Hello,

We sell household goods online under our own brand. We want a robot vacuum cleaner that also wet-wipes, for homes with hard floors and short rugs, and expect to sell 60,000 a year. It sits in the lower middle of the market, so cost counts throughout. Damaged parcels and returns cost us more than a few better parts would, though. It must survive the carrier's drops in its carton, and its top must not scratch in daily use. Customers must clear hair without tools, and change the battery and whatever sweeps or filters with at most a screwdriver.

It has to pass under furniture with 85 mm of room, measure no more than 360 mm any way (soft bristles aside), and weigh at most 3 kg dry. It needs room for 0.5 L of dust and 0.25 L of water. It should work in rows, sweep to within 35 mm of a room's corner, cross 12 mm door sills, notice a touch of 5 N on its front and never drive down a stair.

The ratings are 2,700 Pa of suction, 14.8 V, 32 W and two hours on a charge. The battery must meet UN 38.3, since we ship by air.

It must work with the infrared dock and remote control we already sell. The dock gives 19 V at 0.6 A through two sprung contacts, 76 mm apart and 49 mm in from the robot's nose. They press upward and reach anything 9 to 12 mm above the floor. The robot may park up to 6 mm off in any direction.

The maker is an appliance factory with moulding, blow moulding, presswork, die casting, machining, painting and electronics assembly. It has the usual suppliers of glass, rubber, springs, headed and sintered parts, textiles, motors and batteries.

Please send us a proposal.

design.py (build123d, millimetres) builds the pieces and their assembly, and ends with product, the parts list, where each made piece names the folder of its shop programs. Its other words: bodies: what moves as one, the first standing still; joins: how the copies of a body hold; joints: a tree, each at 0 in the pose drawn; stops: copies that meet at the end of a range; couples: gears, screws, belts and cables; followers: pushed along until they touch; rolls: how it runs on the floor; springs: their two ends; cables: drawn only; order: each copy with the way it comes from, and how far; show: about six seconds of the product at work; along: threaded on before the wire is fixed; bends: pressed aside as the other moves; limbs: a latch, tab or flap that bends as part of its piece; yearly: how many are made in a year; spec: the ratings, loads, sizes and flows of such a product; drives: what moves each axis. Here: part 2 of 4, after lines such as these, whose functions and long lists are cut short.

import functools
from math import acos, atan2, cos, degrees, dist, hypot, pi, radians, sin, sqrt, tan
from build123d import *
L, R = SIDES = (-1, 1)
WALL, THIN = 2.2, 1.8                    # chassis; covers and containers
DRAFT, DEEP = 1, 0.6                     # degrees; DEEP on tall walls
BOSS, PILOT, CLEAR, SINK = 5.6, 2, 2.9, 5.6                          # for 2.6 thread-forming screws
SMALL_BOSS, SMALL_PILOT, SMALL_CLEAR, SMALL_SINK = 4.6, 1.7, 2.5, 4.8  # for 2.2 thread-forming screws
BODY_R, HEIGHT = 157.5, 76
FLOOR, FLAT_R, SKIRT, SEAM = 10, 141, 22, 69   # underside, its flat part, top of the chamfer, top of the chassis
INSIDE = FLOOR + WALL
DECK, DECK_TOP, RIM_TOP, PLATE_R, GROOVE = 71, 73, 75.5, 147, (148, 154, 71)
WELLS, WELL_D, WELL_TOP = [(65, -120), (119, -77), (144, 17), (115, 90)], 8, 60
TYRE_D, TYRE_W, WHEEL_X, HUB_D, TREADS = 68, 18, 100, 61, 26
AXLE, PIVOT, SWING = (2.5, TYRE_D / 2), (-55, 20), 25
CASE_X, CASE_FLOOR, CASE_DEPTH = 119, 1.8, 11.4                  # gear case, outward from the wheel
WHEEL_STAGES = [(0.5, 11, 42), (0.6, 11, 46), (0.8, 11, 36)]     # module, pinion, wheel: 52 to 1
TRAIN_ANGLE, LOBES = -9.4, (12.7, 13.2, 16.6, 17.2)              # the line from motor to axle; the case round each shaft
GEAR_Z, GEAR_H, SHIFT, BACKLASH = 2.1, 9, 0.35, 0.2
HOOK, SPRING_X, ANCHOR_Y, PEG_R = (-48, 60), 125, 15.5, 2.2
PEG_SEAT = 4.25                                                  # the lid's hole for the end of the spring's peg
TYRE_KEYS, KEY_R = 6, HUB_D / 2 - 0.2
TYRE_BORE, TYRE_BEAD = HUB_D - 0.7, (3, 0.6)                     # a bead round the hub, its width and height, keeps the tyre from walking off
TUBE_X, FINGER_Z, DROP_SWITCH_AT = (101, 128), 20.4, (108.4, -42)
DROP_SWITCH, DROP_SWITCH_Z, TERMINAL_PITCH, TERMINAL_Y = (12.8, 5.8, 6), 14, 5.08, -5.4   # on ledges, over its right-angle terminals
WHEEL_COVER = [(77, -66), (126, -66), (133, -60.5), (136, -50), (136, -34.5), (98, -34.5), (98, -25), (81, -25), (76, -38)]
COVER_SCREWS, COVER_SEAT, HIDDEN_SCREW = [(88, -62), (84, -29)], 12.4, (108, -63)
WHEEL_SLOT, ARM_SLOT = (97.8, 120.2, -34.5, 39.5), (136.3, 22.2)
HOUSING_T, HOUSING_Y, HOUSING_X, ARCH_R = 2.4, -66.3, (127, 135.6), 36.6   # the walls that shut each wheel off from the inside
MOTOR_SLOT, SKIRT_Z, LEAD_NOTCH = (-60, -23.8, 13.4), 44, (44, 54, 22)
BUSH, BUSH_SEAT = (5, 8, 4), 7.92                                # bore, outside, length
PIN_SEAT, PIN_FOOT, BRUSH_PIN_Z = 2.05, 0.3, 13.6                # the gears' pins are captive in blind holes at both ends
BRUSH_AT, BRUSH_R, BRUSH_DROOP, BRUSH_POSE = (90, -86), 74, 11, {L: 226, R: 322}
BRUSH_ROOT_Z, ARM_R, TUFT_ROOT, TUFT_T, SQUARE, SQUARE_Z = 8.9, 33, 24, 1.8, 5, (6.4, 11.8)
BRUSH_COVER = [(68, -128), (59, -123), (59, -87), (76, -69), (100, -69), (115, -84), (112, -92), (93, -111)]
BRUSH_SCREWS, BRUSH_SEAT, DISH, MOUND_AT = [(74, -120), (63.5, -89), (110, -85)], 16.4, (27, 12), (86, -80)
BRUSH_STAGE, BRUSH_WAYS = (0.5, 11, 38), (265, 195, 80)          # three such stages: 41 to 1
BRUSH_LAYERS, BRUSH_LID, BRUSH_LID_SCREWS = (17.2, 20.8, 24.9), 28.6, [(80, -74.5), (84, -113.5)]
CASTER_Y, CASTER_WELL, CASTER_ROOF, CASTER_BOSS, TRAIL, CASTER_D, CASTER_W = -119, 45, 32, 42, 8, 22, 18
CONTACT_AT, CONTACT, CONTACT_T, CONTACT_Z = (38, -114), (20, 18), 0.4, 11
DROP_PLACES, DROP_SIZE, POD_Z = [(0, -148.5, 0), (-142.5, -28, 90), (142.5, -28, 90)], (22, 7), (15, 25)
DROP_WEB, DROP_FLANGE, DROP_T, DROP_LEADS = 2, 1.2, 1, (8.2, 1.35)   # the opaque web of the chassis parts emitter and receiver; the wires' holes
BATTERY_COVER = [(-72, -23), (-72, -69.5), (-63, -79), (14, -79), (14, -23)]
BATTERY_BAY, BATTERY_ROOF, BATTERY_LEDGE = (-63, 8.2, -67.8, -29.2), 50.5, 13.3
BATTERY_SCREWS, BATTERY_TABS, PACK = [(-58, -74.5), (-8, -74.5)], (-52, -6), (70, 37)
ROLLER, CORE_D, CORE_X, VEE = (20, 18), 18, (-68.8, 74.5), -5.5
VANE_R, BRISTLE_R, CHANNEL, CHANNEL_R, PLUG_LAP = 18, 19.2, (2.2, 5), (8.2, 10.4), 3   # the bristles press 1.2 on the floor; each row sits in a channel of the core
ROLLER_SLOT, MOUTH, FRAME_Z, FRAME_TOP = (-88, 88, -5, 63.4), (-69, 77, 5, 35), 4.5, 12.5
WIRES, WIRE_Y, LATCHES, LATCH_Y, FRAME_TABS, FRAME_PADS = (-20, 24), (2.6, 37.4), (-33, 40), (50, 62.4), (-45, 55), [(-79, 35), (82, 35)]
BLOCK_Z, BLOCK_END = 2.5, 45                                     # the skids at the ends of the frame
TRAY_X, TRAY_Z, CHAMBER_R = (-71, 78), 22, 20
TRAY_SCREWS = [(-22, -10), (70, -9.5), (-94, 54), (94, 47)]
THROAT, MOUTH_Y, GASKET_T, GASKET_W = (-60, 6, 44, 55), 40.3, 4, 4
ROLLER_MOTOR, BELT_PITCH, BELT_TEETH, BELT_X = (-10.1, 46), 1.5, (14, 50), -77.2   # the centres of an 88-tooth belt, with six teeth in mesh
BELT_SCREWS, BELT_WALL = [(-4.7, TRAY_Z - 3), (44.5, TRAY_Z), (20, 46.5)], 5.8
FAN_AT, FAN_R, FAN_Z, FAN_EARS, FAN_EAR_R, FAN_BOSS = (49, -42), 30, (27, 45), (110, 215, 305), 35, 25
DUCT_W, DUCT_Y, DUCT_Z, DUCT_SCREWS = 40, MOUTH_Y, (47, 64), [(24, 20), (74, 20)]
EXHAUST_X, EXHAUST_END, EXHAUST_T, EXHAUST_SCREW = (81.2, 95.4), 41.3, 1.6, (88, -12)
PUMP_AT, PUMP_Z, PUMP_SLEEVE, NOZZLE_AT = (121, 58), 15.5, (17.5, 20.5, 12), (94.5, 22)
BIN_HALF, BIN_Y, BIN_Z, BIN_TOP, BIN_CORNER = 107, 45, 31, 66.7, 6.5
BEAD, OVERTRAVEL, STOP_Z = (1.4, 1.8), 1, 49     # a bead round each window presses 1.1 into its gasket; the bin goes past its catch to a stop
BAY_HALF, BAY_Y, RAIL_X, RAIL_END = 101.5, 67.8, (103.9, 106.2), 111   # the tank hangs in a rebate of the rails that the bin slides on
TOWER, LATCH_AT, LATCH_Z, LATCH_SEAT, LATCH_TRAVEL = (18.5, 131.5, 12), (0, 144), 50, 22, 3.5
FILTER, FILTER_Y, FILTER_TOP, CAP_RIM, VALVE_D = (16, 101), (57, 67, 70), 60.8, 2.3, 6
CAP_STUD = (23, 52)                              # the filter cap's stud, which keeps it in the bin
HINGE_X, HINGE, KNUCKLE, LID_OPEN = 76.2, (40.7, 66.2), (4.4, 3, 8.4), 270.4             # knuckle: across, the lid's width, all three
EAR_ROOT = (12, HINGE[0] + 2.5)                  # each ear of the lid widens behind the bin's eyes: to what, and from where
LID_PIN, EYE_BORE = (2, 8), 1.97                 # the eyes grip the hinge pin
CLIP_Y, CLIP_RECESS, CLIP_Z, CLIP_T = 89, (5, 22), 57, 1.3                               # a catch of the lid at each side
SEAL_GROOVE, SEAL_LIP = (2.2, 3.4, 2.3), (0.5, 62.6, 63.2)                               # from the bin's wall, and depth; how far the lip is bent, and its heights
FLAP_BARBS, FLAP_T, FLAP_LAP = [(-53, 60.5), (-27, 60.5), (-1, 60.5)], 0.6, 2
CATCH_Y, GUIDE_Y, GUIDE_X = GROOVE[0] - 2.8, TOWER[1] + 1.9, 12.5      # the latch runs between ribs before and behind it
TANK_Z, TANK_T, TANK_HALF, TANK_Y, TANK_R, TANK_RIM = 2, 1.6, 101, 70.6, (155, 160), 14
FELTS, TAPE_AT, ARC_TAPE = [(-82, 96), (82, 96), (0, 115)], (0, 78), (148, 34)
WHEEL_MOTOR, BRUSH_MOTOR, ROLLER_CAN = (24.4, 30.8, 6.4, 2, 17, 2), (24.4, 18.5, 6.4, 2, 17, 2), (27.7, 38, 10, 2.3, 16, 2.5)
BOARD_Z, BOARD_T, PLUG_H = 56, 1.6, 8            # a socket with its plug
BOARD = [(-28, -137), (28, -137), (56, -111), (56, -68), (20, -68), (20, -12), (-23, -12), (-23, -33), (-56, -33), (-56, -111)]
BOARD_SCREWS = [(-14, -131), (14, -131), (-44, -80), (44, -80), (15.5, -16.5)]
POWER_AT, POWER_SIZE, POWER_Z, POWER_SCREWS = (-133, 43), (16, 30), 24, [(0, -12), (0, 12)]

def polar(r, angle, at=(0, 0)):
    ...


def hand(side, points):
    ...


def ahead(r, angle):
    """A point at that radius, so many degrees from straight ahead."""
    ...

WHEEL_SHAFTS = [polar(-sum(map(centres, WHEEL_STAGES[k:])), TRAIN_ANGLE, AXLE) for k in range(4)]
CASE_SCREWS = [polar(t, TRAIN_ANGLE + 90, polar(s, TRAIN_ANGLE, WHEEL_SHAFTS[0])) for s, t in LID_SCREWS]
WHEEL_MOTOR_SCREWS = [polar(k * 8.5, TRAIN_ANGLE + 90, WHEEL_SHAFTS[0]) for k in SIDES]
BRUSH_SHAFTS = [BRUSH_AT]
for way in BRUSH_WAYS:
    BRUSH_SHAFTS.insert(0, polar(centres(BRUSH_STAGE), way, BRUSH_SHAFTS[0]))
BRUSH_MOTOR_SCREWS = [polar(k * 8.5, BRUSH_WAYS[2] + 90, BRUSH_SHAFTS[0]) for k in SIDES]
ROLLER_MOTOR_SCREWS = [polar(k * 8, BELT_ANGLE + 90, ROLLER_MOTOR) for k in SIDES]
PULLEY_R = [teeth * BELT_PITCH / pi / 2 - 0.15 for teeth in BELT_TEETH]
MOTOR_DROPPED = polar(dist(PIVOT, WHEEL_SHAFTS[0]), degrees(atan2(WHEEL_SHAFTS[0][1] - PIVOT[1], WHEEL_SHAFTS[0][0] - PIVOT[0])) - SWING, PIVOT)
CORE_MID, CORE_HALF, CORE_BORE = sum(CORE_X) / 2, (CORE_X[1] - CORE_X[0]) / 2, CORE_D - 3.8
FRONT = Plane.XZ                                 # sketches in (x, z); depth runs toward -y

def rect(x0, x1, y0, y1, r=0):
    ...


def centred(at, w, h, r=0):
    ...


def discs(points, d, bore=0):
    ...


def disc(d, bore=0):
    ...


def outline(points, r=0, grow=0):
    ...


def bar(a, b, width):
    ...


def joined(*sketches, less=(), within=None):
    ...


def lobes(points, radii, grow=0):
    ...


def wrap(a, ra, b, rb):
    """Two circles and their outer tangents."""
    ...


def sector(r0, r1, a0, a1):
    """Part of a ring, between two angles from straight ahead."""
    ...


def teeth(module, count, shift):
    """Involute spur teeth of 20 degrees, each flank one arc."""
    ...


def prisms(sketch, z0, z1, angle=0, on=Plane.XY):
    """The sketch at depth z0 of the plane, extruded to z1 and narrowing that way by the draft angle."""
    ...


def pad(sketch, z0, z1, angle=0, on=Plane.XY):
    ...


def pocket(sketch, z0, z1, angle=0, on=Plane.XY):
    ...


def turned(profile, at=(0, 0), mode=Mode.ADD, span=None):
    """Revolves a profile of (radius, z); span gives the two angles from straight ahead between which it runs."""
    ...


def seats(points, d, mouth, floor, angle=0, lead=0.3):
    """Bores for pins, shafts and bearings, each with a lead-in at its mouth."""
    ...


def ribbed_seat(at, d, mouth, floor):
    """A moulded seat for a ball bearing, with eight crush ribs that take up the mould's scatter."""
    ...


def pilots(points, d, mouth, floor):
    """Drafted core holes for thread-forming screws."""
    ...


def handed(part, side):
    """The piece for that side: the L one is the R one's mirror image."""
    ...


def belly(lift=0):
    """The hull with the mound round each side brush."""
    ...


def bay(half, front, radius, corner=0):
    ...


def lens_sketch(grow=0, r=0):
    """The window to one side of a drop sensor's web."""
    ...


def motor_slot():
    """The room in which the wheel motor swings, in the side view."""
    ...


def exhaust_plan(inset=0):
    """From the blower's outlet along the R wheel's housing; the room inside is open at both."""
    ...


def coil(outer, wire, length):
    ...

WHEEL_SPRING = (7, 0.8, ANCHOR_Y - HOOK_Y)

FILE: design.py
# ---------------------------------------------------------------- wheel modules
# Arm and lid are drawn in the side view (y, z), their depth running outward from the case's back.
def make_wheel_carrier(side):
    (py, pz), (sx, sy) = PIVOT, DROP_SWITCH_AT
    with BuildPart() as p:
        pad(outline(WHEEL_COVER, 2), 8, 20)
        add(belly(WALL), mode=Mode.SUBTRACT)
        pad(joined(discs(COVER_SCREWS, 8.2), within=outline(WHEEL_COVER, 1, -0.1)), 8, COVER_SEAT + 1.6, DRAFT)
        # the housing's wall under the motor, pivot lugs, third screw, switch pocket and drop stop
        pad(rect(WHEEL_SLOT[0] - HOUSING_T, WHEEL_SLOT[0] - 0.1, MOTOR_SLOT[0] + 0.6, MOTOR_SLOT[1] - 1.4), 8, MOTOR_DROPPED[1] - 4, DEEP)
        pocket(joined(motor_slot(), outline([(sy - 7.8, INSIDE), (sy - 5.2, INSIDE), (sy - 4.8, 40), (sy - 8.2, 40)])), WHEEL_SLOT[0] - 4, WHEEL_SLOT[0], on=Plane.YZ)
        for x0, x1 in ((TUBE_X[0] - 4.5, TUBE_X[0] - 0.2), (TUBE_X[1] + 0.2, TUBE_X[1] + 3.5)):
            pad(rect(x0, x1, py - 4.5, py + 4.5), 8, pz + 4, DEEP)
        pad(discs([HIDDEN_SCREW], BOSS), 8, 20, DRAFT)
        pad(centred(DROP_SWITCH_AT, DROP_SWITCH[0] + 2.8, DROP_SWITCH[1] + 2.8), 8, DROP_SWITCH_Z + 3, DEEP)
        pad(rect(sx + 7, CASE_X - 0.4, sy - 2, sy + 2), 8, FINGER_Z, DRAFT)
        add(belly(), mode=Mode.INTERSECT)
        pocket(centred(DROP_SWITCH_AT, DROP_SWITCH[0] + 0.15, DROP_SWITCH[1] + 0.15), DROP_SWITCH_Z, FINGER_Z)
        pocket(rect(sx - TERMINAL_PITCH - 0.8, sx + TERMINAL_PITCH + 0.8, sy + TERMINAL_Y, sy + 1.2), FINGER_Z, INSIDE, DEEP)
        pocket(discs([PIVOT], 2.98), TUBE_X[0] - 7, TUBE_X[1] + 4, on=Plane.YZ)
        pilots([HIDDEN_SCREW], PILOT, 20, 13.3)
        pocket(discs(COVER_SCREWS, SINK), 8, COVER_SEAT, DEEP)
        pocket(discs(COVER_SCREWS, CLEAR), 8, 20)
    return handed(p.part, side)


def case_sketch():
    return joined(lobes(WHEEL_SHAFTS, LOBES), discs(CASE_SCREWS, SMALL_BOSS + 0.6))


def make_wheel_arm(side):
    motor, axle = WHEEL_SHAFTS[0], WHEEL_SHAFTS[3]
    finger = [polar(t, SWING + 90, polar(s, SWING, PIVOT)) for s, t in ((0, FINGER_Z - PIVOT[1]), (16, FINGER_Z - PIVOT[1]), (16, 3.1), (0, 4))]
    struts = [CASE_SCREWS[0], polar(-11, 15, motor)]                 # two ribs and a web carry the pivot tube
    with BuildPart() as p:
        pad(case_sketch(), 0, CASE_DEPTH, DRAFT)
        pad(joined(*(bar(PIVOT, end, 2.4) for end in struts), discs([PIVOT], 9)), 0, TUBE_X[1] - CASE_X, DEEP)
        pad(outline([PIVOT, *struts]), 0, CASE_FLOOR)
        pad(joined(discs([PIVOT], 8.8), outline(finger)), 0, TUBE_X[0] - CASE_X, DEEP)
        pad(discs([axle], BUSH[1] + 3.6), 0, -6, DRAFT)
        pad(bar(motor, HOOK, 7), 0, CASE_FLOOR)                      # spring horn
        pad(discs([HOOK], 2 * PEG_R), CASE_FLOOR, CASE_DEPTH + THIN, DRAFT)
        pocket(lobes(WHEEL_SHAFTS, LOBES, -1.7), CASE_DEPTH, CASE_FLOOR, DRAFT)
        pocket(discs([motor], 6.5), 0, CASE_FLOOR)
        pocket(discs(WHEEL_MOTOR_SCREWS, 2.3), 0, CASE_FLOOR)
        pad(joined(discs(WHEEL_SHAFTS[1:3], 5), less=[discs([motor], WHEEL_MOTOR[0] + 0.3)]), 0, -0.6)
        seats(WHEEL_SHAFTS[1:3], PIN_SEAT, CASE_FLOOR, PIN_FOOT)
        pocket(discs([axle], COLLAR[0] + 0.8), CASE_FLOOR, -3, 3)
        seats([axle], BUSH_SEAT, -6, BUSH[2] - 6, lead=1)
        pilots(CASE_SCREWS, SMALL_PILOT, CASE_DEPTH, 2)
        for x in TUBE_X:
            seats([PIVOT], 3.1 + 2 * abs(x - CASE_X) * tan(radians(DEEP)), x - CASE_X, 0, DEEP)
    return handed(p.part, side)


def make_arm_lid(side):
    axle = WHEEL_SHAFTS[3]
    with BuildPart() as p:
        pad(joined(case_sketch(), bar(WHEEL_SHAFTS[0], HOOK, 7)), 0, THIN)          # its horn carries the end of the spring's peg, and shuts the hook in
        pad(joined(lobes(WHEEL_SHAFTS, LOBES, -1.85), less=[lobes(WHEEL_SHAFTS, LOBES, -2.9), discs(WHEEL_SHAFTS[2:3], 30.6)]), 0, -1)  # dust lap
        pad(discs([axle], BUSH[1] + 3.6), THIN, BUSH[2] + 1.2, DRAFT)
        pad(discs(WHEEL_SHAFTS[1:3], 5), THIN, 4)
        seats([axle], BUSH_SEAT, 0, BUSH[2])
        seats(WHEEL_SHAFTS[1:3], PIN_SEAT, 0, 3)
        seats([HOOK], PEG_SEAT, 0, THIN)
        pocket(discs(CASE_SCREWS, SMALL_CLEAR), 0, THIN)
    return handed(p.part, side)


PINION_H, IDLER_H, PIN_BORE = 3.5, 7.4, 2.15
SHAFT_D, SEAT_D, COLLAR = 4.94, 4.5, (5.8, 1.5)  # a journal; a seat whose knurl passes the bush with room; the axle gear's stop


def make_motor_pinion():
    with BuildPart() as p:
        pad(teeth(*WHEEL_STAGES[0][:2], SHIFT), 0, PINION_H)
        seats([(0, 0)], 1.95, 0, PINION_H)
    return p.part


def cluster(driven, driving, wheel_h, height):
    """A wheel with the next stage's pinion on it."""
    with BuildPart() as p:
        pad(teeth(driven[0], driven[2], -SHIFT), 0, wheel_h)
        pad(teeth(driving[0], driving[1], SHIFT), wheel_h, height)
        pocket(disc(driven[0] * (driven[2] - 8), 7), 0, wheel_h - 2)
        seats([(0, 0)], PIN_BORE, 0, height)
    return p.part


def make_first_gear():
    return cluster(*WHEEL_STAGES[:2], 3, GEAR_H)


def make_second_gear():
    return cluster(*WHEEL_STAGES[1:], 3.6, GEAR_H)


def output_gear(stage, width, height, seat):
    with BuildPart() as p:
        pad(teeth(stage[0], stage[2], -SHIFT), 0, width)
        pocket(disc(stage[0] * (stage[2] - 8), 8.4), width, 2, DRAFT)
        if height > width:
            pad(disc(8.4), width, height, DRAFT)
        seats([(0, 0)], seat - 0.08, 0, height, lead=height / 7)
    return p.part


def make_axle_gear():
    return output_gear(WHEEL_STAGES[2], 4.7, GEAR_H, SHAFT_D)


def pin_profile(d, length):
    return [(0, 0), (0.4 * d, 0), (d / 2, 0.15 * d), (d / 2, length - 0.15 * d), (0.4 * d, length), (0, length)]


PIVOT_X, PIVOT_LENGTH = TUBE_X[0] - 3.5, TUBE_X[1] - TUBE_X[0] + 7
PIVOT_PROFILE = [*pin_profile(3, PIVOT_LENGTH)[:3], (1.5, PIVOT_LENGTH), (2.4, PIVOT_LENGTH), (2.4, PIVOT_LENGTH + 1), (0, PIVOT_LENGTH + 1)]


def make_pivot_pin():  # knurled under its head
    with BuildPart() as p:
        turned(PIVOT_PROFILE)
    return p.part


AXLE_X = (WHEEL_X + 2, CASE_X + CASE_DEPTH + BUSH[2] - 0.4)
SHAFT_R, HUB_BOSS, GEAR_SEAT = SHAFT_D / 2, 12.8, CASE_X + GEAR_Z - AXLE_X[0]
AXLE_PROFILE = [*pin_profile(SEAT_D, 0)[:3], (SEAT_D / 2, HUB_BOSS - 2.5), (SHAFT_R, HUB_BOSS - 2), (SHAFT_R, GEAR_SEAT - COLLAR[1]), (COLLAR[0] / 2, GEAR_SEAT - COLLAR[1]),
                (COLLAR[0] / 2, GEAR_SEAT), (SHAFT_R, GEAR_SEAT), *pin_profile(SHAFT_D, AXLE_X[1] - AXLE_X[0])[3:]]


def make_axle():  # knurled under the hub and the gear
    with BuildPart() as p:
        turned(AXLE_PROFILE)
    return p.part


def make_bush():
    """Its chamfers end in a land, which the punches need."""
    bore, r, length = BUSH[0] / 2, BUSH[1] / 2, BUSH[2]
    end = [(r, 0.3), (r - 0.15, 0.3), (r - 0.5, 0), (bore, 0)]
    with BuildPart() as p:
        turned(end + [(x, length - z) for x, z in end[::-1]])
    return p.part


def tyre_bead(r, z):
    """The section of the hub's bead and of its groove in the tyre, standing on that radius."""
    half, high = TYRE_BEAD[0] / 2, TYRE_BEAD[1]
    return [(r, z - half), (r + high, z - half + high), (r + high, z + half - high), (r, z + half)]


def make_wheel_hub():
    with BuildPart() as p:
        turned([(0, 0), (HUB_D / 2 - 0.5, 0), (HUB_D / 2 - 0.1, 0.6), *tyre_bead(HUB_D / 2, TYRE_W / 2), (HUB_D / 2 - 0.1, TYRE_W),
                (HUB_D / 2 - 1.8, TYRE_W), (HUB_D / 2 - 2, 2), (4.7, 2), (4.5, HUB_BOSS), (0, HUB_BOSS)])
        pad(joined(*(bar(polar(4.2, a), polar(HUB_D / 2 - 1.5, a), 1.3) for a in range(0, 360, 60))), 2, 9, DEEP)
        for end in (1, TYRE_W):
            pad(discs([polar(KEY_R, 360 * k / TYRE_KEYS) for k in range(TYRE_KEYS)], 2), TYRE_W / 2, end, DEEP)
        seats([(0, 0)], SEAT_D - 0.08, HUB_BOSS, 2, lead=3)
    return p.part


def make_tyre():
    """A band with a row of chevrons between two rows of slanted blocks; it is stretched over the hub, its keys and its bead."""
    half, base = TYRE_W / 2, TYRE_D / 2 - 1.4
    chevron = outline([(1.2, -3.4), (3.6, 0), (1.2, 3.4), (-3.4, 3.4), (-1.2, 0), (-3.4, -3.4)])
    blocks = [outline([(0.8, s * 4.4), (6.6, s * 4.4), (5, s * half), (-0.8, s * half)]) for s in SIDES]
    with BuildPart() as tread:
        pad(joined(chevron, *blocks), base - 1.5, TYRE_D / 2 + 1, on=Plane.YZ)
        add(prisms(disc(TYRE_D, HUB_D + 1), -half, half), mode=Mode.INTERSECT)
    with BuildPart() as p:
        pad(disc(2 * base, TYRE_BORE), -half, half)
        with PolarLocations(0, TREADS):
            add(tread.part)
        pocket(discs([polar(KEY_R, 90 + 360 * k / TYRE_KEYS) for k in range(TYRE_KEYS)], 2), -half, half)
        turned(tyre_bead(TYRE_BORE / 2, 0), mode=Mode.SUBTRACT)
    return p.part


def make_wheel_spring():
    return coil(*WHEEL_SPRING)


# ---------------------------------------------------------------- side brushes
def gear_well(grow=0):
    return lobes(BRUSH_SHAFTS, (10.9, 10.4, 10.4, 10.4), grow)


def lid_ears():
    return joined(*(bar((x, y), (x, y + reach), SMALL_BOSS + 0.4) for (x, y), reach in zip(BRUSH_LID_SCREWS, (-1.4, 1))))


def make_brush_case(side):
    with BuildPart() as p:
        pad(outline(BRUSH_COVER, 4, 0.1), 8, 20, DRAFT)
        add(belly(WALL), mode=Mode.SUBTRACT)
        pad(discs([BRUSH_AT], DISH[0] + 3.6), 8, DISH[1] + THIN, DRAFT)
        pad(joined(discs(BRUSH_SCREWS, 8.8), within=outline(BRUSH_COVER, 3.5)), 8, BRUSH_SEAT + 1.6, DRAFT)
        # gear well and its bosses
        pad(joined(gear_well(1.55), less=[gear_well(-0.3)]), 8, BRUSH_LID, DRAFT)
        pad(lid_ears(), 8, BRUSH_LID, DRAFT)
        pad(discs([BRUSH_AT], BUSH[1] + 3.6), 8, BRUSH_LAYERS[0] - 0.3, DRAFT)
        for shaft, layer in zip(BRUSH_SHAFTS[2:0:-1], BRUSH_LAYERS):
            pad(discs([shaft], 4.6), 8, layer - 0.3, DRAFT)
            seats([shaft], PIN_SEAT, layer - 0.3, BRUSH_PIN_Z, lead=layer - BRUSH_PIN_Z - 3.2)
        add(belly(), mode=Mode.INTERSECT)
        pocket(discs([BRUSH_AT], DISH[0]), 8, DISH[1], 12)
        pocket(discs([BRUSH_AT], BUSH[0] + 0.6), 8, 20)
        seats([BRUSH_AT], BUSH_SEAT, BRUSH_LAYERS[0] - 0.3, BRUSH_LAYERS[0] - 0.3 - BUSH[2], lead=1.1)
        pilots(BRUSH_LID_SCREWS, SMALL_PILOT, BRUSH_LID, 17)
        pocket(discs(BRUSH_SCREWS, SINK), 8, BRUSH_SEAT, DEEP)
        pocket(joined(discs(BRUSH_SCREWS, CLEAR)), 8, 20)
        pocket(discs(WELLS[:1], WELL_D - 0.4), 8, 20)
    return handed(p.part, side)


def make_brush_lid(side):
    with BuildPart() as p:
        pad(joined(gear_well(1.3), lid_ears()), 0, 2)
        pad(discs(BRUSH_SHAFTS[2:3], 4.2), 1, BRUSH_LAYERS[0] + IDLER_H + 0.3 - BRUSH_LID, DRAFT)
        pocket(joined(discs(BRUSH_SHAFTS[:1], 6.5), discs(BRUSH_MOTOR_SCREWS, 2.3), discs(BRUSH_LID_SCREWS, SMALL_CLEAR), discs([BRUSH_AT], 3.1)), -5, 2)
        pocket(discs(BRUSH_SHAFTS[1:3], PIN_SEAT), -5, 1.1)
    return handed(p.part, side)


def make_brush_idler():
    return cluster(BRUSH_STAGE, BRUSH_STAGE, 3, IDLER_H)


def make_brush_gear():
    return output_gear(BRUSH_STAGE, 3.7, 3.7, SEAT_D)


BRUSH_SHAFT_STEP, BRUSH_SHAFT_TOP = BRUSH_LAYERS[0] + 3.4, BRUSH_LID + 1.7
BRUSH_SHAFT_PROFILE = [(0, SQUARE_Z[1]), (SHAFT_R, SQUARE_Z[1]), (SHAFT_R, BRUSH_LAYERS[0] - 0.3), (SEAT_D / 2, BRUSH_LAYERS[0]), (SEAT_D / 2, BRUSH_SHAFT_STEP),
                       (1.5, BRUSH_SHAFT_STEP + 1.7), (1.5, BRUSH_SHAFT_TOP - 0.3), (1.2, BRUSH_SHAFT_TOP), (0, BRUSH_SHAFT_TOP)]


def make_brush_shaft():
    with BuildPart() as p:
        pad(centred((0, 0), SQUARE, SQUARE), *SQUARE_Z)
        turned(BRUSH_SHAFT_PROFILE)
        turned([(0, SQUARE_Z[0]), (1, SQUARE_Z[0]), (1, SQUARE_Z[0] + 5), (0.8, SQUARE_Z[0] + 5), (0.8, SQUARE_Z[0] + 6), (0, SQUARE_Z[0] + 6.5)], mode=Mode.SUBTRACT)  # M2
    return p.part


def brush_arms():
    """Along each arm of a side brush, which droops to the floor."""
    return [Pos(0, 0, BRUSH_ROOT_Z) * Rot(0, 0, a) * Rot(0, BRUSH_DROOP, 0) for a in (0, 120, 240)]


def make_brush_hub():
    with BuildPart() as arm:
        for way in SIDES:
            pad(outline([(9.6, -3.2), (ARM_R, -2.5), (ARM_R, 2.5), (9.6, 3.2)]), 0, way * 1.7, 5)
        pocket(rect(TUFT_ROOT, ARM_R + 1, -1.4, 1.4), -TUFT_T / 2, TUFT_T / 2)
    with BuildPart() as p:
        turned([(0, 2.6), (5, 2.6), (8, 3.3), (10.3, 4.4), (11.6, 6.7), (11.4, SQUARE_Z[1] - 0.4), (0, SQUARE_Z[1] - 0.4)])
        with Locations(*brush_arms()):
            add(arm.part)
        pocket(disc(19, 10.4), SQUARE_Z[1], 6, DRAFT)
        pocket(centred((0, 0), SQUARE + 0.15, SQUARE + 0.15), SQUARE_Z[1], SQUARE_Z[0], DEEP)
        pocket(disc(2.3), 2, 8)
        pocket(disc(5.2), 2, SQUARE_Z[0] - 1.5)
    return p.part


def tuft(bent):
    """It is moulded in straight, with its tip 6 under the floor, which bends it flat."""
    droop, edge = radians(BRUSH_DROOP), []
    for k in range(-2, 3):
        edge += [(BRUSH_R, 1.8 * k - 0.65), (BRUSH_R, 1.8 * k + 0.65), (ARM_R + 14, 0.9 * k + 0.45)]
    with BuildSketch() as side:
        with BuildLine():
            root = Line((TUFT_ROOT - 1, 0), (ARM_R, 0))
            if bent:
                root = JernArc(root @ 1, root % 1, (BRUSH_ROOT_Z - ARM_R * sin(droop) - TUFT_T / 2 - 0.02) / (1 - cos(droop)), BRUSH_DROOP)
            Line(root @ 1, root @ 1 + (root % 1) * BRUSH_R)
        trace(line_width=TUFT_T)
    with BuildPart() as p:
        pad(outline([(TUFT_ROOT, -1.4), (ARM_R, -1.4), *edge[:-1], (ARM_R, 1.4), (TUFT_ROOT, 1.4)]), -TUFT_T, 12)
        add(prisms(side.sketch, -6, 6, on=FRONT), mode=Mode.INTERSECT)
    return p.part


def make_tuft():
    return tuft(True)


# ---------------------------------------------------------------- caster, battery, charging plates, drop sensors
CASTER_TOP, STEM_LOW, CASTER_SPAN = 26, 25, 28

STEM_H, STEM_RING = CASTER_BOSS + 3.6 - STEM_LOW, (3.2, 0.8, CASTER_BOSS + 0.8 - STEM_LOW)   # a rubber ring in its groove holds it in, and gives to a pull by hand
STEM_PROFILE = [(0, 0), (1.6, 0), (2, 0.6), (2, STEM_H - 1.2), (1.3, STEM_H), (0, STEM_H)]
STEM_GROOVE = (STEM_RING[2] - 0.6, STEM_RING[2] + 0.6)


def make_caster_body():
    r, roof = CASTER_WELL / 2 - 1.5, CASTER_D + 1
    with BuildPart() as p:
        loft([Pos(0, TRAIL - 2.2, 6.5) * disc(30).face(), Pos(0, 0, 16) * disc(2 * r).face()])
        pad(disc(2 * r), 16, CASTER_TOP, DRAFT)
        with BuildPart(mode=Mode.SUBTRACT):
            loft([Pos(0, TRAIL - 2.2, 8.8) * disc(27).face(), Pos(0, 0, 17.5) * disc(2 * r - 4.4).face()])
            pad(disc(2 * r - 4.4), 17.5, CASTER_TOP, -DRAFT)
            pocket(centred((0, TRAIL), CASTER_W + 5.4, CASTER_D + 5.6, 5), 6, roof + THIN, DEEP)
        pad(disc(9), roof + 1, CASTER_ROOF, DRAFT)
        pocket(joined(centred((0, TRAIL), CASTER_W + 0.9, CASTER_D + 1.6, 3), within=discs([(0, TRAIL - 2.2)], 27.6)), 6, roof, DEEP)
        seats([(0, 0)], 3.92, CASTER_ROOF, STEM_LOW)
        pocket(discs([(TRAIL, CASTER_D / 2)], 1.97), -r, r, on=Plane.YZ)
    return p.part


def make_caster_roller():
    half = CASTER_W / 2
    with BuildPart() as p:
        with BuildSketch(Plane.XZ):
            with BuildLine():
                ThreePointArc((7.8, -half), (CASTER_D / 2, 0), (7.8, half))
                Polyline((7.8, half), (PIN_BORE / 2 + 0.1, half), (PIN_BORE / 2, 0), (PIN_BORE / 2 + 0.1, -half), (7.8, -half))
            make_face()
        revolve(axis=Axis.Z)
        for way in SIDES:
            pocket(disc(13.6, 5.4), way * half, way * 0.8, DRAFT)
    return p.part


def make_caster_axle():  # knurled at one end
    with BuildPart() as p:
        turned(pin_profile(2, CASTER_SPAN))
    return p.part


def make_caster_stem():
    with BuildPart() as p:
        turned(STEM_PROFILE)
        pocket(disc(6, STEM_RING[0]), *STEM_GROOVE)
    return p.part


def make_battery_cover():
    rear = BATTERY_COVER[0][1]
    with BuildPart() as p:
        pad(outline(BATTERY_COVER, 3), BATTERY_LEDGE, FLOOR, 3)
        pocket(joined(outline(BATTERY_COVER, 1.5, -1.6), less=[discs(BATTERY_SCREWS, 7.6), *(rect(x - 0.7, x + 0.7, -80, 0) for x in (-50, -29, -8))]), BATTERY_LEDGE, FLOOR + 2)
        pad(joined(*(rect(x - 4.5, x + 4.5, rear - 1.6, rear + 2.5) for x in BATTERY_TABS)), INSIDE + 0.15, BATTERY_LEDGE + 0.5)
        pocket(rect(-65, 7, -69.5, -30, 2), FLOOR, FLOOR + 0.3)       # label field
        pocket(discs(BATTERY_SCREWS, SMALL_SINK), FLOOR, FLOOR + 1.9)
        pocket(discs(BATTERY_SCREWS, SMALL_CLEAR), FLOOR, BATTERY_LEDGE)
    return p.part


TAB_W, TAB_RISE, TAB_FOLD = 5, 2, 2.5


def charging_plate(folded):
    """Stamped with two upright tabs, which are folded over inside the chassis."""
    t, y = CONTACT_T, CONTACT[1] / 2
    with BuildPart() as p:
        pad(centred((0, 0), CONTACT[0], CONTACT[1] - 4 * t, 1.5), -t, 0)
        for s in SIDES:
            spine = [(s * (y - 2 * t), -t / 2), (s * (y - t / 2), -t / 2)]
            spine += [(s * (y - t / 2), TAB_RISE + t / 2), (s * (y - t / 2 - TAB_FOLD), TAB_RISE + t / 2)] if folded else [(s * (y - t / 2), TAB_RISE + TAB_FOLD - 0.06)]
            with BuildSketch() as tab:
                with BuildLine():
                    FilletPolyline((s * (y - 4 * t), -t / 2), *spine[1:], radius=1.5 * t)
                trace(line_width=t)
            pad(tab.sketch, -TAB_W / 2, TAB_W / 2, on=Plane.YZ)
    return p.part


def make_charging_plate():
    return charging_plate(True)


def make_drop_lens():
    """A cup of infrared-passing plastic, one for the emitter and one for the receiver; the origin is on the pod's top, on its web."""
    (w, h), depth = DROP_SIZE, POD_Z[0] - POD_Z[1]
    with BuildPart() as p:
        pad(lens_sketch(0.1, 1.1), 0, depth, DEEP)
        pad(rect(DROP_WEB / 2 - 0.1, w / 2 + 1.5, -h / 2 - 1.3, h / 2 + 1.3, 1.1), 0, DROP_FLANGE)
        pocket(lens_sketch(-0.95, 0.5), DROP_FLANGE, depth + 1.2, DEEP)
    return p.part


def make_drop_board():
    with BuildPart() as p:
        extrude(centred((0, 0), DROP_SIZE[0] + 2, DROP_SIZE[1] + 1), DROP_T)
    return p.part


def make_main_board():
    with BuildPart() as p:
        extrude(joined(outline(BOARD, 2), less=[discs(BOARD_SCREWS, 2.4)]), BOARD_T)
    return p.part


def make_power_board():
    with BuildPart() as p:
        extrude(joined(centred((0, 0), *POWER_SIZE), less=[discs(POWER_SCREWS, 2.4)]), BOARD_T)
    return p.part


# ---------------------------------------------------------------- main roller
def arch(r, low):
    """Section of the roller chamber."""
    y, lean = ROLLER[0], 0.15 if r < CHAMBER_R + 1 else -0.15
    return joined(joined(discs([(y, TRAY_Z)], 2 * r), within=rect(-50, 90, TRAY_Z, 90)), outline([(y - r, TRAY_Z), (y + r, TRAY_Z), (y + r + lean, low), (y - r - lean, low)]))


def make_roller_tray():
    (x0, x1), (t0, t1, tz0, tz1) = TRAY_X, THROAT
    ((low_y, low_z), _, (top_y, top_z)), r = BELT_SCREWS, SMALL_BOSS / 2 + 0.4
    with BuildPart() as p:
        pad(arch(CHAMBER_R + 2, FRAME_TOP), x0, x1 + 3, on=Plane.YZ)
        pocket(outline([(x1 + 2.1, FRAME_TOP), (x1 + 2.25, TRAY_Z), (x1 + 1.9, 50), (x1 + 4, 50), (x1 + 4, FRAME_TOP)]), 10, -50, on=FRONT)
        pad(rect(t0 - 2.4, t1 + 2.4, ROLLER[0] - 2, MOUTH_Y - 1), TRAY_Z, tz1 + 2, DEEP)
        pad(rect(t0 - 4.4, t1 + 4.4, MOUTH_Y - 2, MOUTH_Y + 0.3), TRAY_Z, tz1 + 4, DEEP)
        pad(joined(rect(x0, ROLLER_SLOT[1] + 2, MOUTH_Y - 1, BAY_Y - 0.5), rect(ROLLER_SLOT[0] - 2, x0, 49, BAY_Y - 0.5), rect(x1, ROLLER_SLOT[1] + 2, -2, MOUTH_Y),
                   *(bar(q, (q[0], -4) if q[1] < 0 else (q[0] * 0.9, q[1]), 7) for q in TRAY_SCREWS)), TRAY_Z, TRAY_Z + 2)
        pad(joined(*(rect(x - 3.5, x + 3.5, -5, 0.5) for x, y in TRAY_SCREWS if y < 0)), TRAY_Z, TRAY_Z + 2)
        pad(joined(discs(BELT_SCREWS, 2 * r), rect(low_y - r, -1, low_z, TRAY_Z), rect(low_y, -1, low_z - r, low_z), centred((top_y, top_z - 2), 2 * r, 4)), x0, x0 + 9, on=Plane.YZ)
        pad(discs(DUCT_SCREWS, SMALL_BOSS + 0.4), TRAY_Z + CHAMBER_R, DUCT_Z[0] + 2, DRAFT)
        with BuildPart(mode=Mode.SUBTRACT):
            pad(arch(CHAMBER_R, FRAME_TOP), x0, x1 + 1, on=Plane.YZ)
            add(prisms(rect(x0 - 5, x1 + 0.3, -20, 60), FRAME_TOP, 50, DEEP), mode=Mode.INTERSECT)
        pocket(rect(t0 - 0.4, t1 + 0.4, ROLLER[0], MOUTH_Y - 2.1), TRAY_Z, tz1, DEEP)
        pocket(rect(t0, t1, tz0, tz1 - 0.3, 3), -MOUTH_Y - 1, -MOUTH_Y + 3, on=FRONT)
        pocket(bar(ROLLER, (ROLLER[0], 0), 14.3), x1 - 1, x1 + 6.5, on=Plane.YZ)
        pocket(discs(BELT_SCREWS, SMALL_PILOT), x0, x0 + 7, on=Plane.YZ)
        pilots(DUCT_SCREWS, SMALL_PILOT, DUCT_Z[0] + 2, TRAY_Z + CHAMBER_R + 1.6)
        pocket(joined(discs(TRAY_SCREWS, CLEAR), rect(NOZZLE_AT[0] - 6.4, BAY_HALF, BAY_Y - WALL - 0.4, BAY_Y)), TRAY_Z, TRAY_Z + 2)
    return p.part


# Belt plate and cover are drawn in the side view; the plate's face to the tray is at depth 0.
BELT_LOW = 7.5


def belt_room(grow=0):
    return wrap(ROLLER, 13.4 + grow, ROLLER_MOTOR, 11.2 + grow)


def belt_ears():
    return joined(*(bar(q, ROLLER, 6) for q in BELT_SCREWS))


def make_belt_plate():
    """The wall round the belt stiffens it under the motor"""
    y = ROLLER[0]
    with BuildPart() as p:
        back = joined(wrap((y, TRAY_Z), CHAMBER_R + 2, ROLLER_MOTOR, 14), discs(BELT_SCREWS, 7), within=rect(-50, 90, FRAME_TOP + 0.3, 90))
        pad(joined(back, belt_room(1.6), belt_ears(), within=rect(-50, 90, BELT_LOW, 90)), 0, -2)
        pad(joined(belt_room(1.5), belt_ears(), less=[belt_room()], within=rect(-50, 90, BELT_LOW, 90)), -2, -BELT_WALL, DRAFT)
        pad(discs([ROLLER], 19.6), -2, -5.8, DRAFT)
        ribbed_seat(ROLLER, 16, -5.8, -0.8)
        pocket(joined(discs([ROLLER], 14), discs([ROLLER_MOTOR], ROLLER_CAN[2] + 0.05), discs(ROLLER_MOTOR_SCREWS, 2.7)), 0, -2)
        pocket(discs(BELT_SCREWS, SMALL_CLEAR + 0.1), -BELT_WALL, 0, DEEP)
    return p.part


def make_belt_cover():
    with BuildPart() as p:
        pad(belt_room(1.5), -BELT_WALL, -13.6, DEEP)
        pad(belt_ears(), -BELT_WALL, -BELT_WALL - 1.6)
        pocket(belt_room(), -BELT_WALL, -12.1, DEEP)
        pocket(rect(-20, 60, 0, BELT_LOW), 0, -15)
        pocket(discs(BELT_SCREWS, SMALL_CLEAR), -BELT_WALL, -BELT_WALL - 2)
    return p.part


def pulley_sketch(k):
    return joined(disc(2 * PULLEY_R[k]), less=[discs([polar(PULLEY_R[k] - 0.1, 360 * n / BELT_TEETH[k]) for n in range(BELT_TEETH[k])], 0.85)])


DRIVE_SQUARE, SQUARE_PLAY, SQUARE_LAND, ROLLER_TILT = 5.5, 0.2, 3.2, 7   # it drives on its straight flanks; the tip tapers, so that the roller can be tilted out


def make_roller_pulley():  # depth 0 is its outer face
    with BuildPart() as p:
        pad(disc(2 * PULLEY_R[1] + 1.8), 0, 0.9)
        pad(pulley_sketch(1), 0.9, 5.3)
        pocket(disc(19, 9.6), 5.3, 1.8, DRAFT)
        pad(disc(9.6), 5.3, 5.6)
        pad(disc(8.04), 5.6, 11.6)
        pad(centred((0, 0), DRIVE_SQUARE, DRIVE_SQUARE), 11.6, 11.6 + SQUARE_LAND, DEEP)
        pad(centred((0, 0), DRIVE_SQUARE - 0.07, DRIVE_SQUARE - 0.07), 11.6 + SQUARE_LAND, 16.8, 2 * ROLLER_TILT)
        pocket(disc(3.2), 0, 11, DRAFT)
    return p.part


def vee(z):
    return VEE * (1 - 2 * abs(z) / CORE_HALF)


def vee_band(width, end=CORE_HALF):
    return outline([(vee(z) + s * width / 2, z) for s, run in ((1, (-end, 0, end)), (-1, (end, 0, -end))) for z in run])


def vee_strip(width, r0, r1, end=CORE_HALF):
    """A V along the roller's axis, z, between two radii."""
    with BuildPart() as p:
        pad(vee_band(width, end), 1, 20, on=Plane.YZ)
        add(prisms(disc(2 * r1, 2 * r0), -end, end), mode=Mode.INTERSECT)
    return p.part


def make_roller_core():
    """A tube along x, with a web at its middle and four V-shaped channels."""
    rows = [Location(Plane.YZ) * Rot(0, 0, a) for a in range(0, 360, 90)]
    rib, channel = vee_strip(CHANNEL[1], CHANNEL_R[0], CHANNEL_R[1]), vee_strip(CHANNEL[0], CHANNEL_R[0], CHANNEL_R[1] + 1)
    with BuildPart() as p:
        pad(disc(CORE_D), -CORE_HALF, CORE_HALF, on=Plane.YZ)
        with Locations(*rows):
            add(rib)
            add(channel, mode=Mode.SUBTRACT)
        for way in SIDES:
            pocket(disc(CORE_BORE), way * CORE_HALF, way * 0.9, DEEP, Plane.YZ)
    return p.part


def row_foot():
    """It is bonded in its channel, and its ends lie under the rims of the plugs."""
    return vee_strip(CHANNEL[0] - 0.06, *CHANNEL_R, CORE_HALF - 0.2)


def make_vane():
    with BuildPart() as p:
        add([row_foot(), vee_strip(1.5, CORE_D / 2, VANE_R, CORE_HALF - PLUG_LAP - 0.3)])
        for x in WIRES:
            pocket(disc(60, 25), x - CORE_MID - 3, x - CORE_MID + 3)
    return p.part


def make_bristle_row():
    root = CHANNEL_R[1] - 0.3
    with BuildPart() as bunch:
        turned([(0, root - 0.6), (0.6, root - 0.6), (1.6, BRISTLE_R - 0.05), (0, BRISTLE_R - 0.05)])
    stations = [z for z in range(-64, 65, 4) if all(abs(z + CORE_MID - x) > 3.8 for x in WIRES)]
    with BuildPart() as p:
        add(row_foot())
        with Locations(*(Pos(0, 0, z) * Rot(0, 0, 90 - degrees(acos(vee(z) / root))) * Rot(0, 90, 0) for z in stations)):
            add(bunch.part)
    return p.part


def roller_plug():
    """A flange at depth -1.5 to 0, a spigot that is glued in the core, and a rim over the ends of the rows."""
    r = CHANNEL_R[1] + 0.05
    with BuildPart() as p:
        turned([(0, -1.5), (6, -1.5), (r + 1.1, -1), (r + 1.05, PLUG_LAP), (r + 0.05, PLUG_LAP), (r, 0), (0, 0)])
        pad(disc(CORE_BORE - 0.06), 0, 8, DEEP)
    return p.part


def make_drive_plug():
    side = DRIVE_SQUARE + SQUARE_PLAY
    with BuildPart() as p:
        add(roller_plug())
        pocket(centred((0, 0), side, side), -1.5, 5, DEEP)
        pocket(centred((0, 0), side + 0.6, side + 0.6), -1.5, -1, 31)
    return p.part


def make_idle_plug():
    with BuildPart() as p:
        add(roller_plug())
        pocket(disc(CORE_BORE - 2.8, 7.6), 8, 0.5, DEEP)
        seats([(0, 0)], 3.95, -1.5, 4.5)
    return p.part


def make_end_cap():
    """Drawn about the roller's axis; its rib rests on the frame"""
    foot = FRAME_Z + THIN - ROLLER[1]
    with BuildPart() as p:
        pad(joined(disc(20)), 0, 1.4)
        pad(joined(disc(14), rect(-2, 2, foot, 0)), 0, 7.5, DEEP)
        ribbed_seat((0, 0), 9, 0, 4)
        pocket(disc(7), 4, 6)
    return p.part


LATCH_TAB, LATCH_TOP, BARB, FRAME_GAP = (28, 56, 13), 19, (14, 0.8), 0.2
LATCH_HALF, LATCH_LEAF, LATCH_ROOM = 10, (24, 2), 2   # where its spring ends, and how thick; room before the cup
LATCH_KEY, KEY_PEG, LATCH_HOLE = 42, 2.4, 2.3         # a peg in its tail and a close hole for its screw keep the spring from turning


def make_roller_frame():
    x0, x1, y0, y1 = ROLLER_SLOT[0] + 0.6, ROLLER_SLOT[1] - 0.6, ROLLER_SLOT[2] + FRAME_GAP, ROLLER_SLOT[3] - 0.8
    top = FRAME_Z + THIN
    with BuildPart() as p:
        pad(rect(x0, x1, y0, y1, 2), INSIDE - 0.4, FRAME_Z, DRAFT)
        pocket(outline([(y0 - 1, FRAME_Z + 4.6), (y0 - 1, 0), (y0 + 6, 0), (y0 + 6, FRAME_Z)]), x0 - 1, x1 + 1, on=Plane.YZ)
        for a, b in ((x0 + 0.4, MOUTH[0]), (MOUTH[1], x1 - 0.4)):
            pad(joined(discs([ROLLER], 2 * (ROLLER[1] - BLOCK_Z)), outline([(ROLLER[0], BLOCK_Z), (BLOCK_END - 1, BLOCK_Z), (BLOCK_END + 1, top), (ROLLER[0], top)]), within=rect(0, 60, 0, FRAME_Z + 0.5)), a, b, on=Plane.YZ)
        with BuildPart(mode=Mode.SUBTRACT):
            pad(rect(x0 + 1.6, x1 - 1.6, y0 + 1.6, y1 - 1.6, 1), FRAME_TOP, top, DRAFT)
            pocket(outline([(y0 - 1, top + 4.8), (y0 - 1, 0), (y0 + 6.3, 0), (y0 + 6.3, top)]), x0, x1, on=Plane.YZ)
        pocket(discs([ROLLER], 2 * (ROLLER[1] - BLOCK_Z - THIN)), x0 + 2.4, MOUTH[0] - 1.5, on=Plane.YZ)
        pocket(joined(*(rect(a, b, ROLLER[0] + 3, BLOCK_END - 2) for a, b in ((x0 + 2.4, MOUTH[0] - 1.5), (TRAY_X[1] + 2, x1 - 2.4)))), top, BLOCK_Z + THIN)
        # walls that meet the tray, bosses and front tabs
        for s in SIDES:
            pad(rect(TRAY_X[0] + 0.5, TRAY_X[1] + 2, ROLLER[0] + s * (CHAMBER_R + 0.2), ROLLER[0] + s * (CHAMBER_R + 2)), top - s * 0.5, FRAME_TOP, DRAFT)
        pad(rect(MOUTH[0] - 1.4, MOUTH[1] + 1.4, LIP_Y + TONGUE[0] - 1.4, LIP_Y + TONGUE[1] + 1.4), top - 0.5, FRAME_Z + TONGUE[2] + 1.5, DRAFT)
        pocket(discs([ROLLER], 2 * BRISTLE_R + 1), MOUTH[0], MOUTH[1], on=Plane.YZ)
        pocket(discs([ROLLER], 2 * (CHANNEL_R[1] + 2)), MOUTH[0] - 1.5, MOUTH[0], on=Plane.YZ)   # room for the drive plug's rim
        pad(discs([(x, y) for x in WIRES for y in WIRE_Y], 4.6), top - 1, WIRE_TOP + 0.2, DRAFT)
        pad(discs([(x + LATCH_TAB[0], LATCH_TAB[1]) for x in LATCHES], SMALL_BOSS + 0.4), top, LATCH_TAB[2], DRAFT)
        keys = [(x + LATCH_KEY, LATCH_TAB[1]) for x in LATCHES]
        pad(discs(keys, KEY_PEG + 1.4), top, LATCH_TAB[2], DRAFT)
        pad(discs(keys, KEY_PEG), LATCH_TAB[2], LATCH_TAB[2] + 2.2, DRAFT)
        chamfer(p.edges().group_by(Axis.Z)[-1], 0.4)
        for x in FRAME_TABS:
            pad(outline([(y0 + 0.1, INSIDE - 1), (y0 + 2.3, top + 2), (y0 + 2.25, INSIDE), (y0 + 0.5, INSIDE + 1.8), (y0 - 2.6, INSIDE + 1.8), (y0 - 2.6, INSIDE + 0.15), (y0 + 0.1, INSIDE + 0.15)]), x - 5, x + 5, on=Plane.YZ)
        pocket(rect(*MOUTH, 1), 0, top + 0.5)
        pocket(rect(MOUTH[0], MOUTH[1], LIP_Y + TONGUE[0] + 0.1, LIP_Y + TONGUE[1] - 0.1), FRAME_Z, FRAME_Z + TONGUE[2])
        pocket(joined(*(rect(x - LATCH_HALF - 0.5, x + LATCH_HALF + 0.5, LATCH_Y[0] - LATCH_ROOM, y1 + 1) for x in LATCHES)), 0, FRAME_TOP)
        pocket(discs([(x, y) for x in WIRES for y in WIRE_Y], WIRE_HOLE), 0, FRAME_TOP)
        pocket(joined(*(bar((x, WIRE_Y[0]), (x, WIRE_Y[1]), WIRE_HOLE) for x in WIRES)), 0, WIRE_TOP - WIRE_LEG)   # seats that keep the wires above the skids
        pilots([(x + LATCH_TAB[0], LATCH_TAB[1]) for x in LATCHES], SMALL_PILOT, LATCH_TAB[2], top)
        pocket(joined(rect(MOUTH[0] - 0.4, MOUTH[0] + 0.4, 46.4, 70), rect(MOUTH[1] - 0.4, MOUTH[1] + 0.4, 46.4, 70), rect(x0 - 1, x1 + 1, 45.6, 46.4)), 0, FRAME_Z + 0.3)
    return p.part


def make_frame_latch():
    """A finger cup on a leaf spring, with a barb over the chassis floor. A finger in the cup pushes it forward, which frees the barb."""
    (y0, y1), (tx, ty, tz), (end, t), tip = LATCH_Y, LATCH_TAB, LATCH_LEAF, ROLLER_SLOT[3] + BARB[1]
    with BuildPart() as p:
        pad(rect(-LATCH_HALF, LATCH_HALF, y0, y1, 1.5), FRAME_Z, LATCH_TOP, DEEP)
        pad(outline([(y1 - 0.5, INSIDE + 0.2), (tip, INSIDE + 0.2), (tip, INSIDE + 0.7), (y1 - 0.5, INSIDE + 4.5)]), -BARB[0] / 2, BARB[0] / 2, on=Plane.YZ)
        pad(rect(LATCH_HALF - 1, end + 1, ty - t / 2, ty + t / 2), tz, LATCH_TOP, DEEP)
        pad(rect(end, end + 1.6, ty - 3.3, ty + 3.3), tz, LATCH_TOP, DEEP)
        pad(joined(rect(end, LATCH_KEY, ty - 3.3, ty + 3.3), discs([(LATCH_KEY, ty)], 6.6)), tz, tz + 1.5)
        pocket(rect(1.4 - LATCH_HALF, LATCH_HALF - 1.4, y0 + 1.2, y1 - 1.2, 1), FRAME_Z, LATCH_TOP - 1.4, DEEP)
        pocket(joined(discs([(tx, ty)], LATCH_HOLE), bar((LATCH_KEY - 0.2, ty), (LATCH_KEY + 0.2, ty), KEY_PEG + 0.1)), tz, tz + 1.5)
    return p.part


WIRE_BEND, WIRE_BOW, WIRE_LEG, WIRE_TOP, WIRE_HOLE = 1.5, 12, 6, 12.2, 1.06
WIRE_BOW_R = (WIRE_Y[1] - WIRE_Y[0] - 2 * WIRE_BEND * (1 - sin(radians(WIRE_BOW)))) / 2 / sin(radians(WIRE_BOW))


def make_guard_wire():
    with BuildPart() as p:
        with BuildLine(Plane.XZ) as path:
            edge = Line((0, 0), (0, -WIRE_LEG))
            for radius, angle in ((WIRE_BEND, 90 - WIRE_BOW), (WIRE_BOW_R, 2 * WIRE_BOW), (WIRE_BEND, 90 - WIRE_BOW)):
                edge = JernArc(edge @ 1, edge % 1, radius, angle)
            Line(edge @ 1, edge @ 1 + (0, WIRE_LEG))
        with BuildSketch():
            Circle(0.5)
        sweep(path=path.line)
    return p.part


LIP_Y, LIP_LENGTH, TONGUE = WIRE_Y[1] + 1.6, MOUTH[1] - MOUTH[0], (1.8, 3.6, 3)   # its tongue is pressed into a groove of the frame
LIP = [(0, 0), (TONGUE[0], 0), (TONGUE[0], TONGUE[2]), (TONGUE[1], TONGUE[2]), (TONGUE[1], 0), (5, 0), (5, -1), (1.4, -1), (2.4, -FRAME_Z), (1.6, -FRAME_Z), (0, -1)]


def make_lip():
    with BuildPart() as p:
        pad(outline(LIP), 0, LIP_LENGTH, on=Plane.YZ)
    return p.part


# ---------------------------------------------------------------- air path, bin and tank
DUCT_MOUTH = (FAN_AT[0] - DUCT_W / 2 + THIN, FAN_AT[0] + DUCT_W / 2 - THIN, DUCT_Z[0] + THIN, DUCT_Z[1] - THIN)


def duct_room():
    """The passage, which narrows from the mouth to the round nose."""
    x0, x1, z0, z1 = DUCT_MOUTH
    with BuildPart() as p:
        pad(rect(x0, x1, z0, z1, 1.5), -DUCT_Y, -FAN_AT[1] + DUCT_W / 2, DEEP, FRONT)
        add(prisms(bar(FAN_AT, (FAN_AT[0], 80), DUCT_W - 2 * THIN + 0.2), 40, 70), mode=Mode.INTERSECT)
    return p.part


def make_duct():
    x0, x1, z0, z1 = DUCT_MOUTH
    with BuildPart() as p:
        pad(joined(bar(FAN_AT, (FAN_AT[0], 80), DUCT_W + 0.2), within=rect(0, 100, -100, DUCT_Y)), *DUCT_Z, DEEP)
        fillet(p.edges().group_by(Axis.Z)[-1].filter_by(lambda e: e.center().Y < DUCT_Y - 2), 2)
        pad(rect(x0 - 4, x1 + 4, z0 - 4, z1 + 4), -DUCT_Y, -DUCT_Y + 2, on=FRONT)
        pad(joined(*(bar(q, (FAN_AT[0], q[1]), 6.4) for q in DUCT_SCREWS)), DUCT_Z[0] + 2, DUCT_Z[0] + 3.6)
        add(duct_room(), mode=Mode.SUBTRACT)
        pocket(discs([FAN_AT], 29), DUCT_Z[0], DUCT_Z[0] + 4)
        pocket(discs(DUCT_SCREWS, SMALL_CLEAR), DUCT_Z[0], DUCT_Z[0] + 4)
    return p.part


def make_exhaust_duct():
    """A trough under the deck, from the blower to the passage over the R wheel's arch, and so to the vent"""
    low, top = FAN_Z[0], DECK - 0.2
    with BuildPart() as p:
        pad(exhaust_plan(), top, low, DEEP)
        pocket(exhaust_plan(EXHAUST_T), top, low + EXHAUST_T, DEEP)
        pocket(discs([EXHAUST_SCREW], SMALL_CLEAR), low, low + EXHAUST_T)
    return p.part


def around(window, grow, r):
    return rect(window[0] - grow, window[1] + grow, window[2] - grow, window[3] + grow, r)


def window_gasket(window):
    w, h = window[1] - window[0], window[3] - window[2]
    return joined(centred((0, 0), w + 2 * GASKET_W, h + 2 * GASKET_W, 2), less=[centred((0, 0), w, h, 2)])


# Pieces cut from sheet: the sketch and the thickness.
CUT = {
    "throat_gasket": lambda: (window_gasket(THROAT), GASKET_T),
    "duct_gasket": lambda: (window_gasket(DUCT_MOUTH), GASKET_T),
    "fan_gasket": lambda: (disc(39, 30), 3),
    "foam_filter": lambda: (centred((0, 0), FILTER[1] - FILTER[0], FILTER_TOP - BIN_Z - THIN, 1), FILTER_Y[2] - FILTER_Y[1]),
    "felt_pad": lambda: (disc(17), 1),
    "hook_strip": lambda: (centred((0, 0), 178, 11, 1), 1),
    "hook_arc": lambda: (joined(sector(ARC_TAPE[0] - 4.5, ARC_TAPE[0] + 4.5, -9, 9), discs([ahead(ARC_TAPE[0], s * 9) for s in SIDES], 9)), 1),
    "frame_pad": lambda: (centred((0, 0), 9, 13, 1), 1),
}


def make_cut(name):
    sketch, thickness = CUT[name]()
    with BuildPart() as p:
        extrude(sketch, thickness, dir=(0, 0, 1))
    return p.part


def tower(grow=0):
    return rect(-TOWER[0] - grow, TOWER[0] + grow, TOWER[1] - grow, 175, 3.4 + grow)


def clip_recesses(grow=0):
    depth, length = CLIP_RECESS
    return [rect(s * (BIN_HALF - depth - grow), s * 130, CLIP_Y - length / 2 - grow, CLIP_Y + length / 2 + grow, 1.5 + grow) for s in SIDES]


def bin_room(inset=0):
    wall = THIN + inset
    return joined(bay(BIN_HALF - wall, BIN_Y + wall, BODY_R - wall, BIN_CORNER - wall), less=[tower(inset), *clip_recesses(wall)])


def tank_plan(inset=0):
    """Its notch leaves the bin's tower room to go past the catch."""
    return joined(bay(TANK_HALF + 0.2 - inset, TANK_Y + inset, BODY_R - 0.2 - inset), less=[Pos(0, -OVERTRAVEL) * tower(inset)])


def knuckle(root_z):
    """A hinge eye in the side view, with its web back to the bin's front."""
    return joined(discs([HINGE], KNUCKLE[0]), rect(HINGE[0], BIN_Y + 1, root_z, BIN_TOP))


FAN_WINDOW = (*DUCT_MOUTH[:3], FILTER_TOP - CAP_RIM - 0.2)


def make_bin():
    (f0, f1), (fy0, _, fy1), floor = FILTER, FILTER_Y, BIN_Z + THIN
    with BuildPart() as p:
        pad(joined(bay(BIN_HALF, BIN_Y, BODY_R, BIN_CORNER), less=clip_recesses()), BIN_TOP, BIN_Z, DEEP)
        pocket(outline([(BIN_Y, BIN_Z + 2), (BIN_Y + 3.6, BIN_Z - 0.2), (BIN_Y, BIN_Z - 0.2)]), -BIN_HALF, BIN_HALF, on=Plane.YZ)   # lead-in
        pad(joined(tower(-0.2), within=disc(2 * BODY_R - 1.2)), BIN_Z + 0.5, TOWER[2], DEEP)
        # stops and sealing beads, hinge eyes, and the ledges for the lid's catches
        pad(joined(*(rect(s * (BIN_HALF - 13), s * (BIN_HALF - 7.5), STOP_Z + 0.5, STOP_Z + 4, 1) for s in SIDES)), -BIN_Y - 0.5, -BIN_Y + 0.3, on=FRONT)
        for window in (THROAT, DUCT_MOUTH):
            pad(joined(around(window, (GASKET_W + BEAD[0]) / 2, 3), less=[around(window, (GASKET_W - BEAD[0]) / 2, 2)]), -BIN_Y - 0.5, -BIN_Y + BEAD[1], 3, FRONT)
        for s in SIDES:
            for way in SIDES:
                pad(knuckle(HINGE[1] - KNUCKLE[0] / 2), s * HINGE_X + way * (KNUCKLE[1] / 2 + 0.2), s * HINGE_X + way * KNUCKLE[2] / 2, on=Plane.YZ)
            pocket(discs([HINGE], EYE_BORE), s * HINGE_X - KNUCKLE[2], s * HINGE_X + KNUCKLE[2], on=Plane.YZ)
            pad(rect(s * (BIN_HALF - CLIP_RECESS[0] - 0.5), s * (BIN_HALF - CLIP_T - 0.2), CLIP_Y - 4, CLIP_Y + 4), CLIP_Z, CLIP_Z + THIN)
        pocket(bin_room(), BIN_TOP, floor, DEEP)
        pocket(bin_room(-0.7), BIN_TOP, BIN_TOP - 2, 20)              # lead-in for the seal
        # latch pocket, spring seat and the window of the button
        pocket(joined(tower(-1.6), within=disc(2 * (BODY_R - THIN) - 0.6)), BIN_TOP, TOWER[2] + THIN, DEEP)
        pad(discs([LATCH_AT], 14), TOWER[2] + 1, LATCH_SEAT, DRAFT)
        pocket(discs([LATCH_AT], 10.4), TOWER[2], LATCH_SEAT - THIN, DRAFT)
        pocket(discs([LATCH_AT], 4.9), TOWER[2], LATCH_SEAT)
        for s in SIDES:
            pad(rect(s * 10.4, s * 11.6, TOWER[1] + 1, GUIDE_Y), BIN_TOP, floor)
            pad(rect(s * GUIDE_X, s * (TOWER[0] - 0.8), CATCH_Y - 0.1, CATCH_Y + 2.3), TOWER[2] + 1, BIN_TOP, DEEP)
        pocket(rect(-15.4, 15.4, 150, 165), BIN_TOP, LATCH_Z - LATCH_TRAVEL, DEEP)
        # clean-air chamber and the slots of the filters
        pad(rect(f0 - 2.2, f0 - 0.05, BIN_Y + 1, fy1 + 2), floor, FILTER_TOP, DEEP)
        pad(rect(f0, f1, fy0 - 1.6, fy0 - 0.05), floor, floor + 2.8)
        pad(discs([CAP_STUD], 6.4), floor, FILTER_TOP, DEEP)
        pocket(discs([CAP_STUD], 3.6), FILTER_TOP, floor, DEEP)
        for y0, top in ((fy0 - 1.9, FAN_WINDOW[3]), (fy1 + 0.05, FILTER_TOP)):
            pad(joined(rect(f0 - 1, f0 + 3, y0, y0 + 1.85), rect(f1 - 3, BIN_HALF - 1, y0, y0 + 1.85)), floor, top, DEEP)
        pad(rect(f1 + 0.05, BIN_HALF - 1, FILTER_Y[1] - 1.2, FILTER_Y[1] + 1.2), floor, FILTER_TOP, DEEP)
        pocket(joined(rect(*THROAT, 3), rect(*FAN_WINDOW, 1.5), discs(FLAP_BARBS, 1.8)), -BIN_Y + 1, -BIN_Y - 3, on=FRONT)
    return p.part


def make_bin_lid():
    """Hinged at the front, where it folds right back onto the bin's beads, with a catch at each side and a groove for the seal"""
    (g0, g1, deep), top, inside = SEAL_GROOVE, BIN_TOP + THIN, BIN_HALF - CLIP_T
    gusset = outline([polar(KNUCKLE[0] / 2 - 0.1, -55, HINGE), (BIN_Y - 0.3, BIN_TOP), (HINGE[0], BIN_TOP)])
    with BuildPart() as p:
        pad(joined(bay(BIN_HALF, BIN_Y, BODY_R, BIN_CORNER), less=[tower(-1.5)]), BIN_TOP, top)
        for a, b in ((g0 - 1.1, g0), (g1, g1 + 1.1)):
            pad(joined(bin_room(a), less=[bin_room(b)]), BIN_TOP, BIN_TOP - deep)
        for s in SIDES:
            ear = (s * HINGE_X - KNUCKLE[1] / 2, s * HINGE_X + KNUCKLE[1] / 2)
            pad(joined(discs([HINGE], KNUCKLE[0]), rect(HINGE[0], BIN_Y + 1, BIN_TOP, top), gusset), *ear, on=Plane.YZ)
            pad(rect(s * HINGE_X - EAR_ROOT[0] / 2, s * HINGE_X + EAR_ROOT[0] / 2, EAR_ROOT[1], BIN_Y + 1), BIN_TOP, top)
            pocket(discs([HINGE], PIN_BORE), *ear, on=Plane.YZ)
            pad(rect(s * inside, s * BIN_HALF, CLIP_Y - 7, CLIP_Y + 7), BIN_TOP, CLIP_Z - 4.5, DEEP)
            pad(outline(hand(s, [(inside + 0.5, CLIP_Z - 0.1), (inside - 0.9, CLIP_Z - 0.1), (inside - 0.9, CLIP_Z - 0.6), (inside + 0.5, CLIP_Z - 4)])), -CLIP_Y - 3, -CLIP_Y + 3, on=FRONT)
            pocket(rect(s * (inside - 1.1), s * inside, CLIP_Y - 3.1, CLIP_Y + 3.1), BIN_TOP, top)
    return p.part
